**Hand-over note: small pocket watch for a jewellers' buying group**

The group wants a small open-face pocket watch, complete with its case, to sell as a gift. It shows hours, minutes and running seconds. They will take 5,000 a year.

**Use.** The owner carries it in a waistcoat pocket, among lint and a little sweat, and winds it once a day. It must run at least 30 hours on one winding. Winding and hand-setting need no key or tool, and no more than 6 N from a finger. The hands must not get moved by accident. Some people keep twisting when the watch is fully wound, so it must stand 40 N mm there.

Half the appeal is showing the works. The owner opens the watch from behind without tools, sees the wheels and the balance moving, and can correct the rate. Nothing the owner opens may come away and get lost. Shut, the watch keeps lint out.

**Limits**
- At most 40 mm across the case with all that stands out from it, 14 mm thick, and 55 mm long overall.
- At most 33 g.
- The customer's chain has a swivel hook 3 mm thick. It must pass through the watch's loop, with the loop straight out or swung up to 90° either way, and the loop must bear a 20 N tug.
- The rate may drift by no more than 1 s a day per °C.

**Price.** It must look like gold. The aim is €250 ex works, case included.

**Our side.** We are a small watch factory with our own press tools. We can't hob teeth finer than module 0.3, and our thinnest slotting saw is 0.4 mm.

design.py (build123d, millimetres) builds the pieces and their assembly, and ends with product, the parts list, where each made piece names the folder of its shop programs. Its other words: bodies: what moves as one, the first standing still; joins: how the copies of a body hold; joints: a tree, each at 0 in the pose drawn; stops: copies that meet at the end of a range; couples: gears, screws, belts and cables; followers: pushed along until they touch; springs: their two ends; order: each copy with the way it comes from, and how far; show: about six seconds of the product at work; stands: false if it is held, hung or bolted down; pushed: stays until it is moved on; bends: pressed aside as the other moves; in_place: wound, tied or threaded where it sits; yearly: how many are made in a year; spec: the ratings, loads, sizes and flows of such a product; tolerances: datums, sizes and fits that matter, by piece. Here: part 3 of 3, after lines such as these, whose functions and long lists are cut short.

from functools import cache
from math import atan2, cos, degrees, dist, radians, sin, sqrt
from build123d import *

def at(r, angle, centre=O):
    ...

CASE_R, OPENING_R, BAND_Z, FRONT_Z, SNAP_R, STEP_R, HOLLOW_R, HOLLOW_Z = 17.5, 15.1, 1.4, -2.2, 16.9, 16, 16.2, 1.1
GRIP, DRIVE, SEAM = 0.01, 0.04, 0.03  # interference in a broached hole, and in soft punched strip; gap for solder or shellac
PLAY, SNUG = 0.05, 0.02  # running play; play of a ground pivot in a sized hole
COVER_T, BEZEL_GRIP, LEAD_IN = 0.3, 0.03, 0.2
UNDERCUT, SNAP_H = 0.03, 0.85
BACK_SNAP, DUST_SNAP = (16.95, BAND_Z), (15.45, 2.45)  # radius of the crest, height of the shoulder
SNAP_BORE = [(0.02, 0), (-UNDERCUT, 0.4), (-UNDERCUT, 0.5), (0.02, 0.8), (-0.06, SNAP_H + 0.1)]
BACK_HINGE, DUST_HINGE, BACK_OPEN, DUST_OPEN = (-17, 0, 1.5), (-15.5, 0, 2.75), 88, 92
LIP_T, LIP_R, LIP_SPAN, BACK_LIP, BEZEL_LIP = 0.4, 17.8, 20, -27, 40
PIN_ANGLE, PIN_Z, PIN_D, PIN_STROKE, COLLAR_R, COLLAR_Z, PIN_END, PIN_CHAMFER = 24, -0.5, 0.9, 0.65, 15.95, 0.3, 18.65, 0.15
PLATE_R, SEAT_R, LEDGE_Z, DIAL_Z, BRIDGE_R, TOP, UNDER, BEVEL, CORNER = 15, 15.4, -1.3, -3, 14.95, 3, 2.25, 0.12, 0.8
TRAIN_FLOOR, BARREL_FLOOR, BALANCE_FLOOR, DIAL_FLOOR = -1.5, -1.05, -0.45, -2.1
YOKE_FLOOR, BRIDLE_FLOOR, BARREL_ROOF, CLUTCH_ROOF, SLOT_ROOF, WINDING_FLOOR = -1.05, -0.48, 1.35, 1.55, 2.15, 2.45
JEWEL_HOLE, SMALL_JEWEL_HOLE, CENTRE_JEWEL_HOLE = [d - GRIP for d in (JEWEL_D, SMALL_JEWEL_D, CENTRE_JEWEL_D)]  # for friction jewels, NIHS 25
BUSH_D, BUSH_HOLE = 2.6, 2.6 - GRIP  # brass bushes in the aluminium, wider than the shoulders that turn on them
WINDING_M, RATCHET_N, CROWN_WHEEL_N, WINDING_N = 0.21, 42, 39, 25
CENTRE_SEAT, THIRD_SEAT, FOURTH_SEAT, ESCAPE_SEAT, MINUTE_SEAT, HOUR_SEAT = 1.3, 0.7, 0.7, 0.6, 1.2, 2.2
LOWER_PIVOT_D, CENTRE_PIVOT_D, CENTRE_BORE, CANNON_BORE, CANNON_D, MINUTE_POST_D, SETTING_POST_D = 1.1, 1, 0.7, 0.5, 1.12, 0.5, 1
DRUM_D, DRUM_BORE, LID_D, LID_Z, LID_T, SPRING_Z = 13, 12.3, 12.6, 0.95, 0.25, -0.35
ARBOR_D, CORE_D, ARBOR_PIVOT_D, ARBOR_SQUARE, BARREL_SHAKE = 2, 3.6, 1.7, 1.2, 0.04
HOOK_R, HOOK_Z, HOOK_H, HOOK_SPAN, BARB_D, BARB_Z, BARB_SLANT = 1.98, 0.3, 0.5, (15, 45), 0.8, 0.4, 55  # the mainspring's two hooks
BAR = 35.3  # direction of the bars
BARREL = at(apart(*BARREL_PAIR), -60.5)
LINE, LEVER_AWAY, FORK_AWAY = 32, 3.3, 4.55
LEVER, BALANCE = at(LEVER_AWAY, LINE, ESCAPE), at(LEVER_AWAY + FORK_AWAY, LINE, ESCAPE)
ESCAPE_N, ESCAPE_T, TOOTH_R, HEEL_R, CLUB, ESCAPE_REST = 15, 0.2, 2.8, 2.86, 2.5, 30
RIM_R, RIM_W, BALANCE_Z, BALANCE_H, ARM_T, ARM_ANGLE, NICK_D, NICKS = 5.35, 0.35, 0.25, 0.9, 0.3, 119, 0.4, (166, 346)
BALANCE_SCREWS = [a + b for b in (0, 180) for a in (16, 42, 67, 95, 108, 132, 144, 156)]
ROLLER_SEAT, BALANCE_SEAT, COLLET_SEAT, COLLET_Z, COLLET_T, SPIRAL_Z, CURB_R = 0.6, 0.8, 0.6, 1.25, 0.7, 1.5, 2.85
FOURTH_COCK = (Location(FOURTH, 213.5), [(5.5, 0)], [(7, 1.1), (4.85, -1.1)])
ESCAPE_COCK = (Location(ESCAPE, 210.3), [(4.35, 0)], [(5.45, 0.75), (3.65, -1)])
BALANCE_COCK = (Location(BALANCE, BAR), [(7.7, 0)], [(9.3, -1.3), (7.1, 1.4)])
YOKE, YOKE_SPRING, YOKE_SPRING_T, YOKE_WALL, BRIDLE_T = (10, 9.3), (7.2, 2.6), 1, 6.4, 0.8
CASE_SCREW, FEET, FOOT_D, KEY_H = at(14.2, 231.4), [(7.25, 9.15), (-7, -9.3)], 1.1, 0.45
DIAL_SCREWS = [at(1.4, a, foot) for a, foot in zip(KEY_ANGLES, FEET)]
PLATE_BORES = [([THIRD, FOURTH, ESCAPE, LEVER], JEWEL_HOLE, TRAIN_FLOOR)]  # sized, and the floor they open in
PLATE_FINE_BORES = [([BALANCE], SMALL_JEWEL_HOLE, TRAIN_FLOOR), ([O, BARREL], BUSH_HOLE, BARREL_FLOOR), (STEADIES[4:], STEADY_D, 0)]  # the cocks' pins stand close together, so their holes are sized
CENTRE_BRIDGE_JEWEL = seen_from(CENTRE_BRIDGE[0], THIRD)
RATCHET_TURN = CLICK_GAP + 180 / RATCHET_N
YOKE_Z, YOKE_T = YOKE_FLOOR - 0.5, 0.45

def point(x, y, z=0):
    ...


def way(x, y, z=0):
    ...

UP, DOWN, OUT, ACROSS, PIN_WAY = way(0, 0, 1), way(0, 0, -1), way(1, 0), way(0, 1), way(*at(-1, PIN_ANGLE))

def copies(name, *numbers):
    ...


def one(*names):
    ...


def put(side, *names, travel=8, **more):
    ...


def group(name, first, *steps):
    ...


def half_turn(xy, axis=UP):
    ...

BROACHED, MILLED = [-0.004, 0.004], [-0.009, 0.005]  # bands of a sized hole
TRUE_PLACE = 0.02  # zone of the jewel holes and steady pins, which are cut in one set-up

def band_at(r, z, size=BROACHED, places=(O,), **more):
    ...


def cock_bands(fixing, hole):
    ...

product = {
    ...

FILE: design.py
    "springs": [
        {"copy": "Yoke spring-1", "from": ["frame", point(*YOKE_SPRING, YOKE_Z + 0.2)], "to": ["yoke", point(11.3, 2.3, YOKE_Z + 0.2)]},
        {"copy": "Hairspring-1", "from": ["frame", point(*at(CURB_R, BAR + 90, BALANCE), SPIRAL_Z + 0.1)],
         "to": ["balance", point(*at(0.6, BAR + 90, BALANCE), SPIRAL_Z + 0.1)]},
        {"copy": "Mainspring-1", "from": ["ratchet", point(*at(CORE_D / 2 + PLAY, RATCHET_TURN + HOOK_SPAN[0], BARREL), HOOK_Z)],
         "to": ["barrel", point(*at(DRUM_D / 2 - 0.2, RATCHET_TURN - 4, BARREL), BARB_Z)]},
    ],
    "order": [
        {"put": one("Main plate")},

        put(UP, *copies("Train jewel", 1, 2, 3, 7), "Balance jewel-1", "Centre bush", "Lower barrel bush", *copies("Banking pin", 1, 2)),
        group("lower endstone", "Lower endstone plate", put(UP, "Endstone-1")), put(DOWN, "@lower endstone"),
        put(DOWN, *copies("Lower endstone screw", 1, 2)),
        group("fourth", "Fourth pinion", put(DOWN, "Fourth wheel")), put(UP, "@fourth"),
        group("escape", "Escape pinion", put(UP, "Escape wheel")), put(UP, "@escape"),
        group("lever", "Lever", put(DOWN, "Pallet staff"), put(UP, "Entry stone", "Exit stone")), put(UP, "@lever"),
        group("pallet bridge", "Pallet bridge", put(DOWN, "Small jewel", *copies("Steady pin", 1, 2))), put(UP, "@pallet bridge"),
        put(UP, *copies("Small screw", 1, 2)),
        group("hairspring", "Collet", {"put": one("Hairspring"), "in_place": "threaded"}, put(way(*at(1, BAR + 90)), "Spring pin-1", travel=1),
              *[put(way(*at(1, BAR)), n, travel=1.5) for n in ("Stud", "Spring pin-2")]),
        group("balance", "Balance", *[put(way(*at(1, ARM_ANGLE + a)), f"Balance screw-{n}", travel=2) for n, a in enumerate(BALANCE_SCREWS, 1)],
              put(DOWN, "Balance staff"), put(DOWN, "Roller"), put(UP, "Impulse pin"), put(UP, "@hairspring")),
        put(UP, "@balance"),
        group("endstone", "Endstone plate", put(DOWN, "Endstone-2")),
        group("balance cock", "Balance cock", put(DOWN, "Balance jewel-2"), put(UP, "Regulator"), put(DOWN, "Curb pin-1"), put(DOWN, "Curb pin-2"),
              put(UP, "@endstone"), put(DOWN, *copies("Endstone screw", 1, 2))),
        put(UP, "@balance cock"), put(UP, "Bridge screw-8"), put(way(*at(1, BAR + 90)), "Stud screw", travel=3),
        group("barrel", "Barrel drum", put(UP, "Barrel arbor"), {"put": one("Mainspring"), "in_place": "wound"}, put(UP, "Barrel lid")),
        put(UP, "@barrel"),
        group("centre", "Centre pinion", put(UP, "Centre wheel")), put(UP, "@centre"),
        group("third", "Third pinion", put(UP, "Third wheel")), put(UP, "@third"),
        group("centre bridge", "Centre bridge", put(DOWN, "Train jewel-4"), put(UP, "Jewel setting"), put(DOWN, "Centre jewel"),
              put(UP, *copies("Setting screw", 1, 2, 3))),
        group("fourth cock", "Fourth cock", put(DOWN, "Train jewel-5")),
        group("escape cock", "Escape cock", put(DOWN, "Train jewel-6")),
        group("barrel bridge", "Barrel bridge", put(DOWN, "Upper barrel bush")),
        *[put(UP, n) for n in ("@centre bridge", "@fourth cock", "@escape cock", "@barrel bridge")],
        put(UP, *copies("Bridge screw", *range(1, 8))),
        *[put(UP, n) for n in ("Ratchet wheel", "Ratchet nut", "Crown wheel", "Crown wheel core", "Crown wheel screw", "Click", "Shoulder screw-1",
                               "Click spring", "Small screw-3")],
        group("case", "Middle", put(OUT, "Pendant"), put(way(*at(1, PIN_ANGLE)), "Pin guard"), put(ACROSS, *copies("End knuckle", 1, 3)),
              put(way(0, -1), *copies("End knuckle", 2, 4)), put(PIN_WAY, "Setting pin", travel=5)),
        put(UP, "@case"),
        # Case and dial screws are run in beforehand, flats toward case and feet; only their locking half turn comes here
        put(UP, "Case screw", turn=half_turn(CASE_SCREW)),
        put(DOWN, "Winding pinion"),
        {"put": one("Sliding pinion"), "path": [way(-0.45, 0), way(0, 0, -6)]},
        group("stem", "Stem", put(OUT, "Crown")),
        {"put": ["@stem"], "from": OUT, "travel": 18},
        put(DOWN, "Bridle"), put(UP, "Stem screw"), {"put": one("Bow"), "in_place": "opened"},
        *[put(DOWN, n) for n in ("Yoke", "Shoulder screw-2", "Yoke spring", "Yoke screw-1", "Yoke keeper", "Yoke screw-2")],
        put(UP, "Hand arbor", travel=10), *[put(DOWN, n) for n in ("Friction washer", "Cannon pinion", "Setting wheel")],
        group("minute", "Minute pinion", put(UP, "Minute wheel")), put(DOWN, "@minute"),
        group("hour", "Hour pipe", put(UP, "Hour wheel")), put(DOWN, "@hour"),
        group("dial", "Dial", put(UP, *copies("Dial foot", 1, 2))), put(DOWN, "@dial"),
        *[put(UP, f"Dial screw-{n}", turn=half_turn(xy, DOWN)) for n, xy in enumerate(DIAL_SCREWS, 1)],
        group("seconds", "Seconds pipe", put(DOWN, "Seconds hand")), *[put(DOWN, n) for n in ("@seconds", "Hour hand", "Minute hand")],
        group("bezel", "Bezel", put(way(*at(1, BEZEL_LIP)), "Thumb lip-2"), put(UP, "Crystal")), put(DOWN, "@bezel"),
        group("dust cover", "Dust cover", put(ACROSS, "Knuckle-2", travel=20), put(UP, "Thumb lip-3")), put(UP, "@dust cover"), put(ACROSS, "Hinge pin-2", travel=12),
        group("back", "Back", put(ACROSS, "Knuckle-1", travel=20), put(UP, "Thumb lip-1")), put(way(-1, 0, 0.3), "@back"), put(ACROSS, "Hinge pin-1", travel=12),
    ],
    "show": [
        {"move": {"crown": 360}, "seconds": 1.2},
        *[{"move": {"balance": a}, "seconds": 0.4} for a in (270, -270, 270, -270, 270, -270, 0)],
        {"move": {"dust cover": DUST_OPEN}, "seconds": 0.8}, {"move": {"back": BACK_OPEN}, "seconds": 0.8},
    ],
    "tolerances": {name: {"features": features} for name, features in {
        "Middle": [*band_at(SNAP_R, -BAND_Z - 0.3, "js6"), *[f for r, z in (BACK_SNAP, DUST_SNAP) for f in band_at(r - UNDERCUT, z + 0.2, "js6")]],
        "Bezel": band_at(SNAP_R - BEZEL_GRIP, -BAND_Z - 0.3, "JS6"),
        **{name: band_at(r - UNDERCUT, z + SNAP_BORE[1][1] + 0.05, [-0.02, 0]) for name, (r, z) in [("Back", BACK_SNAP), ("Dust cover", DUST_SNAP)]},
        "Main plate": [f for bores, size in [(PLATE_BORES, MILLED), (PLATE_FINE_BORES, BROACHED)] for places, d, top in bores
                       for f in band_at(d / 2, top - 0.3, size, places, position=TRUE_PLACE)],
        "Fourth cock": cock_bands(FOURTH_COCK, JEWEL_HOLE), "Escape cock": cock_bands(ESCAPE_COCK, JEWEL_HOLE),
        "Centre bridge": band_at(JEWEL_HOLE / 2, UNDER + 0.2, places=[CENTRE_BRIDGE_JEWEL]), "Balance cock": cock_bands(BALANCE_COCK, SMALL_JEWEL_HOLE),
        "Pallet bridge": band_at(SMALL_JEWEL_HOLE / 2, 0.2, places=[(-FORK_AWAY, 0)]), "Jewel setting": band_at(CENTRE_JEWEL_HOLE / 2, UNDER + 0.2),
        "Barrel bridge": band_at(BUSH_HOLE / 2, BARREL_ROOF + 0.2, places=[BARREL]),
        **{name: band_at(BUSH_D / 2, z, "js6") + band_at(bore / 2, z) for name, bore, z in [
            ("Centre bush", LOWER_PIVOT_D + PLAY, BARREL_FLOOR - 0.2), ("Lower barrel bush", LOWER_PIVOT_D, BARREL_FLOOR - 0.2),
            ("Upper barrel bush", ARBOR_PIVOT_D, BARREL_ROOF + 0.2)]},
        "Roller": band_at(ROLLER_SEAT / 2, 0), "Escape wheel": band_at(ESCAPE_SEAT / 2, ESCAPE_T / 2), "Cannon pinion": band_at(CANNON_BORE / 2, DIAL_Z),
        "Barrel drum": band_at(LID_D / 2, LID_Z + LID_T / 2, "JS6"), "Barrel lid": band_at(LID_D / 2 + GRIP, LID_T / 2, "js6")}.items()},
    "spec": {"grams": 33, "work": [{"drive": "crown", "by": "finger", "out": "ratchet", "travel": 360 * WINDING_N / RATCHET_N, "newtons": 13}],
             "loads": [{"on": "Bow-1", "newtons": 20, "way": OUT}]},
    "stands": False,  # it is held in the hand or hangs on a chain
}
